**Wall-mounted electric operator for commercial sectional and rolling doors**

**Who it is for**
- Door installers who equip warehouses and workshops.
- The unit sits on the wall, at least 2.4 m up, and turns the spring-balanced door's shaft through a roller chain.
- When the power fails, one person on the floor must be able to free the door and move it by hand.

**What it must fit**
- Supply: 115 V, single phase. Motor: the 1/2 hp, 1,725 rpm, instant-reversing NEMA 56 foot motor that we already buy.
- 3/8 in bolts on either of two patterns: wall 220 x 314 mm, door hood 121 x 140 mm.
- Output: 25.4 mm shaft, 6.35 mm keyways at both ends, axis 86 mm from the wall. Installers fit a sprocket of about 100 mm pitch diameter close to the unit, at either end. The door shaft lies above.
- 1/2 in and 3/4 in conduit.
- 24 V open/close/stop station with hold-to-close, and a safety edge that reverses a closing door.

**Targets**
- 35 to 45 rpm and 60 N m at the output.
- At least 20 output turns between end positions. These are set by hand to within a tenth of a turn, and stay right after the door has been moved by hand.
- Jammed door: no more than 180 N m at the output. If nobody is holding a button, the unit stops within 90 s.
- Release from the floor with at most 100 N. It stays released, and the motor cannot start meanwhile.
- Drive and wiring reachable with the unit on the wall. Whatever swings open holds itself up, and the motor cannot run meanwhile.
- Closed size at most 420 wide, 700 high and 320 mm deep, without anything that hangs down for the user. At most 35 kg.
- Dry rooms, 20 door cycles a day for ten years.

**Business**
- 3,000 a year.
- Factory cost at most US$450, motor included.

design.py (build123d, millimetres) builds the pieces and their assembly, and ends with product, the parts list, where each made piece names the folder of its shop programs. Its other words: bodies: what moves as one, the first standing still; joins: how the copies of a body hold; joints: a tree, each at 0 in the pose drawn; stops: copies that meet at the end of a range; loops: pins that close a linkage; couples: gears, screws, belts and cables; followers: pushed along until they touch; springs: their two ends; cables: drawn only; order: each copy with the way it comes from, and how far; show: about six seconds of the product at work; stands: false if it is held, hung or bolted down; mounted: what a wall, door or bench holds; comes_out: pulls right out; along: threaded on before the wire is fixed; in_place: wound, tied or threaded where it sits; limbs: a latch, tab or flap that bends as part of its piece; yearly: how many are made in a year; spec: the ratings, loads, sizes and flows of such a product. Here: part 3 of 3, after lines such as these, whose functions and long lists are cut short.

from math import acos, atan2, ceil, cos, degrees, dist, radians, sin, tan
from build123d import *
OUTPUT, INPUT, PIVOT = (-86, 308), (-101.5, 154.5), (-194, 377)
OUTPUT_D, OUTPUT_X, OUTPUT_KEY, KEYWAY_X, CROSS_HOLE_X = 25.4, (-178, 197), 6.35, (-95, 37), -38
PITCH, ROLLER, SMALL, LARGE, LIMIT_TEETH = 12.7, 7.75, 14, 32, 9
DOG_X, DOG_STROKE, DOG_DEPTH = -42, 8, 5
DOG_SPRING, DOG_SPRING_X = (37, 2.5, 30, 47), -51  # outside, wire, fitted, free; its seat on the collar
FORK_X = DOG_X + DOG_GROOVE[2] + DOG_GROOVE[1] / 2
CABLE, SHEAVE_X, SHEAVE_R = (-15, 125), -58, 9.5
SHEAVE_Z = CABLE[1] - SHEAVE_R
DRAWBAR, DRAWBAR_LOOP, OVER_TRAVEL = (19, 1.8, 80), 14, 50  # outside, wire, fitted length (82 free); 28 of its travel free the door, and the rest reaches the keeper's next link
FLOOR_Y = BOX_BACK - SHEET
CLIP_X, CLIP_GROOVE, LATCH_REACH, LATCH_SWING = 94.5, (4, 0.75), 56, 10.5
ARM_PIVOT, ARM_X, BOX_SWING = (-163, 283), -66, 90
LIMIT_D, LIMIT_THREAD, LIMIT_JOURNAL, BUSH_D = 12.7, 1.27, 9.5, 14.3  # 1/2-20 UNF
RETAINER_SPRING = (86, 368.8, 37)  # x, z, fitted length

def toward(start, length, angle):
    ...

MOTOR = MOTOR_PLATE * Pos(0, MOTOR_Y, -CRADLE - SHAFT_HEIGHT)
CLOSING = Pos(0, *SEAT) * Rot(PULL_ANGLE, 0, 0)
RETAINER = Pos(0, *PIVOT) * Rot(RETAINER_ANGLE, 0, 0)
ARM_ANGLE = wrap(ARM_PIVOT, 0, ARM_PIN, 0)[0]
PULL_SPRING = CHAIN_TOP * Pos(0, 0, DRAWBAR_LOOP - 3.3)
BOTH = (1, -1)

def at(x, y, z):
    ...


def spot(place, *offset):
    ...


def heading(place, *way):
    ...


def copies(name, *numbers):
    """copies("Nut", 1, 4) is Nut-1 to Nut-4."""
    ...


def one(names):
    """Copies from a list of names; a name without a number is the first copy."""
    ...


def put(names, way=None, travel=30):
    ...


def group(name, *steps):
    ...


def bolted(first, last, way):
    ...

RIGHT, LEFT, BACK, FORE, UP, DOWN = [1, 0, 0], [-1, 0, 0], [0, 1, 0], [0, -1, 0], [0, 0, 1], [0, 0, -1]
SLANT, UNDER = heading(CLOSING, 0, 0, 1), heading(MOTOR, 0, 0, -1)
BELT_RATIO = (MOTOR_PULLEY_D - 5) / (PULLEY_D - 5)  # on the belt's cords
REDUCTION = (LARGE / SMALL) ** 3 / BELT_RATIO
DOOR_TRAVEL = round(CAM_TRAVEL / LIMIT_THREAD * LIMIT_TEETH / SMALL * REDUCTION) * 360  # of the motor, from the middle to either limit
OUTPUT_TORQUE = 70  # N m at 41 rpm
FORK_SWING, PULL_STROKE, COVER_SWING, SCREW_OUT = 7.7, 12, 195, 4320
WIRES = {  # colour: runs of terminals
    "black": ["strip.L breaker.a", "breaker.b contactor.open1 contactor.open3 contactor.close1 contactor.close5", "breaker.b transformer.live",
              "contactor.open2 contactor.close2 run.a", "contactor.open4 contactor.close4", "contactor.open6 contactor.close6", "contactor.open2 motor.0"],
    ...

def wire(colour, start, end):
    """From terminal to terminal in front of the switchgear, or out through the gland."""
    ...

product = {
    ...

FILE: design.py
    "couples": [
        {"follows": "input", "drive": "motor", "ratio": BELT_RATIO, "between": one("Clutch pulley, Motor pulley"), "belt": "Belt-1"},
        {"follows": "first", "drive": "input", "ratio": 1, "between": one("First hub, Dog sleeve")},  # only while the dogs are in: the pull chain frees the door
        {"follows": "upper", "drive": "first", "ratio": SMALL / LARGE, "between": one("Large sprocket-1, Small sprocket-1"), "belt": "First chain-1"},
        {"follows": "lower", "drive": "upper", "ratio": SMALL / LARGE, "between": one("Large sprocket-2, Small sprocket-2"), "belt": "Second chain-1"},
        {"follows": "output", "drive": "lower", "ratio": SMALL / LARGE, "between": one("Large final sprocket, Small final sprocket"), "belt": "Final chain-1"},
        {"follows": "limit", "drive": "output", "ratio": SMALL / LIMIT_TEETH, "between": one("Limit sprocket, Small sprocket-3"), "belt": "Limit chain-1"},
        *[{"follows": name, "drive": "limit", "ratio": -LIMIT_THREAD / 360, "between": [cam, "Limit shaft-1"]} for name, cam in zip(("open cam", "close cam"), copies("Cam nut", 1, 2))],
        {"follows": "fork", "drive": "pull", "ratio": FORK_SWING / PULL_STROKE, "cable": True},
        {"follows": "dog", "drive": "fork", "ratio": DOG_STROKE / FORK_SWING, "between": one("Dog sleeve, Fork")},
    ],

    "followers": [{"joint": joint, "between": one(pair), "toward": way} for joint, pair, way in (
        ("disconnect switch", "Disconnect plunger, Fork", -1), ("box switch", "Box plunger, Left frame", 1))]
    + [{"joint": joint, "between": pair, "toward": -1} for k, end in ((1, "open"), (2, "close")) for joint, pair in (
        (f"{end} lever", [f"{end} lever", f"Cam nut-{k}"]), (f"{end} switch", [f"Limit plunger-{k}", f"Adjusting screw-{k}"]),
        (f"{end} advance", [f"Limit plunger-{k + 2}", f"Adjusting screw-{k + 2}"]))],

    "stops": [{"joint": joint, "at": value, "between": one(pair)} for joint, value, pair in (
        ("dog", 0, "Dog sleeve, First hub"), ("fork", FORK_SWING, "Fork, Sheave bracket"),
        ("box", 0, "Holding rod, Right frame"), ("box", BOX_SWING, "Holding arm, Arm bolt"),
        ("retainer", 0, "Retaining plate, Box"), ("retainer", 3.6, "Retaining plate, Stop screw"), ("cover", 0, "Cover, Box"), ("cover", COVER_SWING, "Cover, Right frame"))],
    "springs": [
        {"copy": "Dog spring-1", "from": ["input", at(DOG_SPRING_X, *INPUT)], "to": ["dog", at(DOG_SPRING_X + DOG_SPRING[2], *INPUT)]},
        {"copy": "Pull spring-1", "from": ["pull", spot(PULL_SPRING, 0, 0, 0)], "to": ["chain", spot(PULL_SPRING, 0, 0, DRAWBAR[2])]},
        *[{"copy": copy, "from": ["box", at(way * RETAINER_SPRING[0], FLOOR_Y, RETAINER_SPRING[1])], "to": ["retainer", at(way * RETAINER_SPRING[0], FLOOR_Y - RETAINER_SPRING[2], RETAINER_SPRING[1])]}
          for copy, way in zip(copies("Plate spring", 1, 2), BOTH)],
    ],
    "cables": [
        # The pull cable has a swaged stop behind the fork and a swaged loop through the drawbar
        {"d": 2, "finish": "steel", "through": [("fork", at(FORK_X, *CABLE), LEFT), ("frame", at(SHEAVE_X, *CABLE), LEFT), ("frame", at(SHEAVE_X - SHEAVE_R, CABLE[0], SHEAVE_Z), DOWN),
                                               ("pull", spot(PULL_SPRING, 0, 0, DRAWBAR[2] + DRAWBAR_LOOP), DOWN)]},
        *[wire(colour, a, b) for colour, runs in WIRES.items() for run in runs for a, b in zip(run.split(), run.split()[1:])],
    ],
    "order": [
        group("first", put("First hub"), put("Small sprocket-1", RIGHT), put("First bush", RIGHT)),
        group("upper", put("Upper hub"), put("Large sprocket-1", LEFT), put("Small sprocket-2", RIGHT), put("Upper bush", LEFT)),
        group("lower", put("Lower hub"), put("Large sprocket-2", LEFT), put("Small final sprocket", RIGHT), put("Lower bush", RIGHT, 40)),
        group("final", put("Final hub"), put("Large final sprocket", RIGHT)),
        group("drive", put("Drive hub"), put("Small sprocket-3", RIGHT)),

        group("limit", put("Limit hub"), put("Limit sprocket", RIGHT)),
        group("plate", put("Clutch hub"), put("Clutch plate", RIGHT)),
        group("pulley", put("Clutch pulley"), put("Pulley bush", RIGHT)),
        group("input", put("Input shaft"), put("Dog key", FORE), put(["@first"], RIGHT, 100), put("Thrust washer-1", RIGHT, 80), put(["@lower"], RIGHT, 80), put("Thrust washer-2", RIGHT, 40),
              put("Dog sleeve", LEFT, 210), put("Dog spring", LEFT, 180), put("Spring collar", LEFT, 150), put("Set screw-6", FORE)),
        group("output", put("Output shaft"), put("Final key", FORE), put(["@final"], RIGHT, 170), put("Set screw-9", FORE),
              put(["@upper"], LEFT, 240), put("Output collar-3", LEFT, 220), put("Set screw-3", UP)),
        group("release", put("Fork bracket"), put("Disconnect switch, Disconnect plunger", LEFT), put(copies("Interlock screw", 1, 2), BACK, 18),
              {"put": one("Fork"), "path": [[35, 0, 0], [0, 0, -40]]}, put("Fork bolt", FORE, 70), put("Lock nut-1", BACK)),
        group("sheave", put("Sheave bracket"), put("Sheave", BACK), put("Sheave bolt", BACK), put("Sheave nut", FORE, 10)),
        group("brace", put("Brace"), put(copies("Carriage bolt", 1, 2), LEFT)),
        group("right", put("Right frame"), put(copies("Hood tab", 1, 2), BACK), put("Input bearing-1, Input bearing ring-1", RIGHT), put("Output bearing-1, Output bearing ring-1", RIGHT)),
        group("lever", put("Switch lever"), put(copies("Adjusting screw", 1, 4), UP), put(copies("Adjusting nut", 1, 4), DOWN), put(copies("Adjusting nut", 5, 8), UP)),
        group("cover", put("Cover"), put("Closing screw", SLANT), put("Screw clip", heading(CLOSING, 0, 0, -1))),
        group("motor", put("Motor, Motor shaft"), put("Motor key", BACK), put("Motor pulley", LEFT, 50), put("Set screw-8", BACK), put("Motor plate", heading(MOTOR, 0, 0, 1)),
              put(copies("Carriage bolt", 9, 12), heading(MOTOR, 0, 0, 1)), *[put(copies(name, 9, 12), UNDER, 15) for name in ("Washer", "Lock washer", "Nut")]),
        group("box", put("Box"), put("Clinch nut", heading(CLOSING, 0, 0, -1)), put("Arm bracket", BACK), put(copies("Rivet", 1, 2), FORE), put("Holding arm", LEFT),
              put("Arm pivot bolt", LEFT), put("Lock nut-2", RIGHT, 12), put("Gland", BACK), put("Gland nut", FORE),
              put("Latch spring", FORE, 100), put(copies("Tapping screw", 17, 18), FORE),
              put("Breaker", RIGHT), put("Breaker nut", LEFT), put("Earth screw", RIGHT), put("Earth lug", LEFT), put("Small nut-7", LEFT),
              put("Cover switch", RIGHT), put(copies("Interlock screw", 3, 4), RIGHT), put(copies("Switch nut", 1, 2), LEFT),
              put("Contactor, Reversing relay, Run relay, Edge relay, Transformer, Fuse", FORE, 100), put("Box switch, Box plunger", FORE, 100), put(copies("Tapping screw", 1, 14), FORE),
              put("Terminal strip", SLANT), put(copies("Tapping screw", 15, 16), SLANT), put("Radio strip", RIGHT), put(copies("Tapping screw", 19, 20), RIGHT),
              put(["@lever"], FORE, 100), put(copies("Lever screw", 1, 2), FORE), put(copies("Small nut", 1, 2), BACK),
              *[put(f"Limit switch-{k}, Limit plunger-{k}", FORE, 100) for k in range(1, 5)],
              put(copies("Switch screw", 1, 4), FORE, 45), put(copies("Small nut", 3, 6), BACK)),
        put("Left frame"), put(copies("Hood tab", 3, 4), BACK), put("Input bearing-2, Input bearing ring-2", LEFT), put("Output bearing-2, Output bearing ring-2", LEFT),
        put(["@sheave"], RIGHT), put(copies("Bracket screw", 3, 5), LEFT), put("Earth lug-2", RIGHT), put(copies("Bracket nut", 3, 5), RIGHT),
        put(["@input"], RIGHT, 130), put(["@release"], UP, 80), put(["@output"], RIGHT, 130), put(["@brace"], UP),
        {"put": copies("Carriage bolt", 3, 4), "path": [[25, 0, 0], [0, 0, -25], [0, 130, 0]]}, *bolted(3, 4, LEFT), put(["@right"], RIGHT, 150), *bolted(1, 2, RIGHT),
        put(copies("Bracket screw", 1, 2), RIGHT), put(copies("Bracket nut", 1, 2), LEFT, 12),
        put("Output collar-1, Input collar-1", RIGHT, 130), put("Output collar-2, Input collar-2", LEFT, 110), put(copies("Set screw", 1, 2), UP), put(copies("Set screw", 4, 5), FORE),
        *[{"put": one(name), "in_place": "opened"} for name in ("First chain", "Second chain", "Final chain")],
        *[put(names, LEFT, 100) for names in ("Clutch washer-1", "Disc springs", "Clutch washer-2", ["@pulley"], "Friction disc")],
        put("Clutch key", FORE), put(["@plate"], LEFT, 50), put("Clutch nut", LEFT),
        put(["@motor"], UNDER, 80), *[{"put": copies("Carriage bolt", k, k + 1), "path": [[x, 0, 0], heading(MOTOR, 0, 160, 0)]} for k, x in ((5, -22), (7, 22))],
        *bolted(5, 6, RIGHT), *bolted(7, 8, LEFT),
        {"put": one("Belt"), "in_place": "wound"},  # rolled over the small pulley's rim while the motor plate is swung up
        put("Pull spring, Drawbar-1, Drawbar-2", DOWN), {"put": one("Pull chain"), "in_place": "opened"},
        put(["@box"], [0, *toward((0, 0), -1, ARM_ANGLE)], 220), put("Holding rod", RIGHT, 230), put(copies("Rod clip", 1, 2), UP, 12),
        put("Arm nut", BACK, 150), put("Arm washer-1", BACK, 150), put("Arm bolt", LEFT), put("Arm washer-2", RIGHT, 15), put("Lock nut-3", RIGHT, 15),
        put(copies("Cam nut", 1, 2), UP, 40), put("Pivot shim, Pivot wave washer", UP), put("Limit shaft", RIGHT, 240), put("Pivot bush-1", RIGHT), put("Pivot bush-2", LEFT),
        put("Limit collar", LEFT), put(["@limit"], RIGHT), put("Hub set screw, Small set screw", UP),
        {"put": one("Retaining plate"), "path": [heading(RETAINER, 0, -6.25, 0), [210, 0, 0]]}, put("Stop screw-1", RIGHT), put("Stop screw-2", LEFT), put(copies("Plate spring", 1, 2), DOWN, 8),
        put("Drive key", FORE), put(["@drive"], RIGHT, 110), put("Set screw-7", FORE), {"put": one("Limit chain"), "in_place": "opened"},
        {"put": one("Harness tie-1, Harness tie-2, Lead tie"), "in_place": "tied"},
        put(["@cover"], SLANT, 100), put("Hinge screw-1", RIGHT), put("Hinge screw-2", LEFT),
    ],
    "spec": {
        "volts": 115, "watts": 373, "size": [OUTPUT_X[1] - OUTPUT_X[0], 286, None], "grams": 27000,
        "loads": [{"joint": "output", "newton_metres": OUTPUT_TORQUE}],
        "work": [{"drive": "motor", "by": "motor", "out": "output", "travel": 2 * DOOR_TRAVEL / REDUCTION, "newtons": OUTPUT_TORQUE * 1000, "rated": 2060},
                 {"drive": "pull", "by": "hand", "out": "dog", "travel": DOG_STROKE}],
    },
    "show": [
        {"move": {"motor": 14400}, "seconds": 3.5, "steady": True},
        {"move": {"pull": PULL_STROKE, "chain": OVER_TRAVEL}, "seconds": 0.5},
        {"move": {"pull": 0, "chain": 0}, "seconds": 0.4},
        {"move": {"latch": LATCH_SWING}, "seconds": 0.3},
        {"move": {"box": BOX_SWING}, "seconds": 1.4},
    ],
}
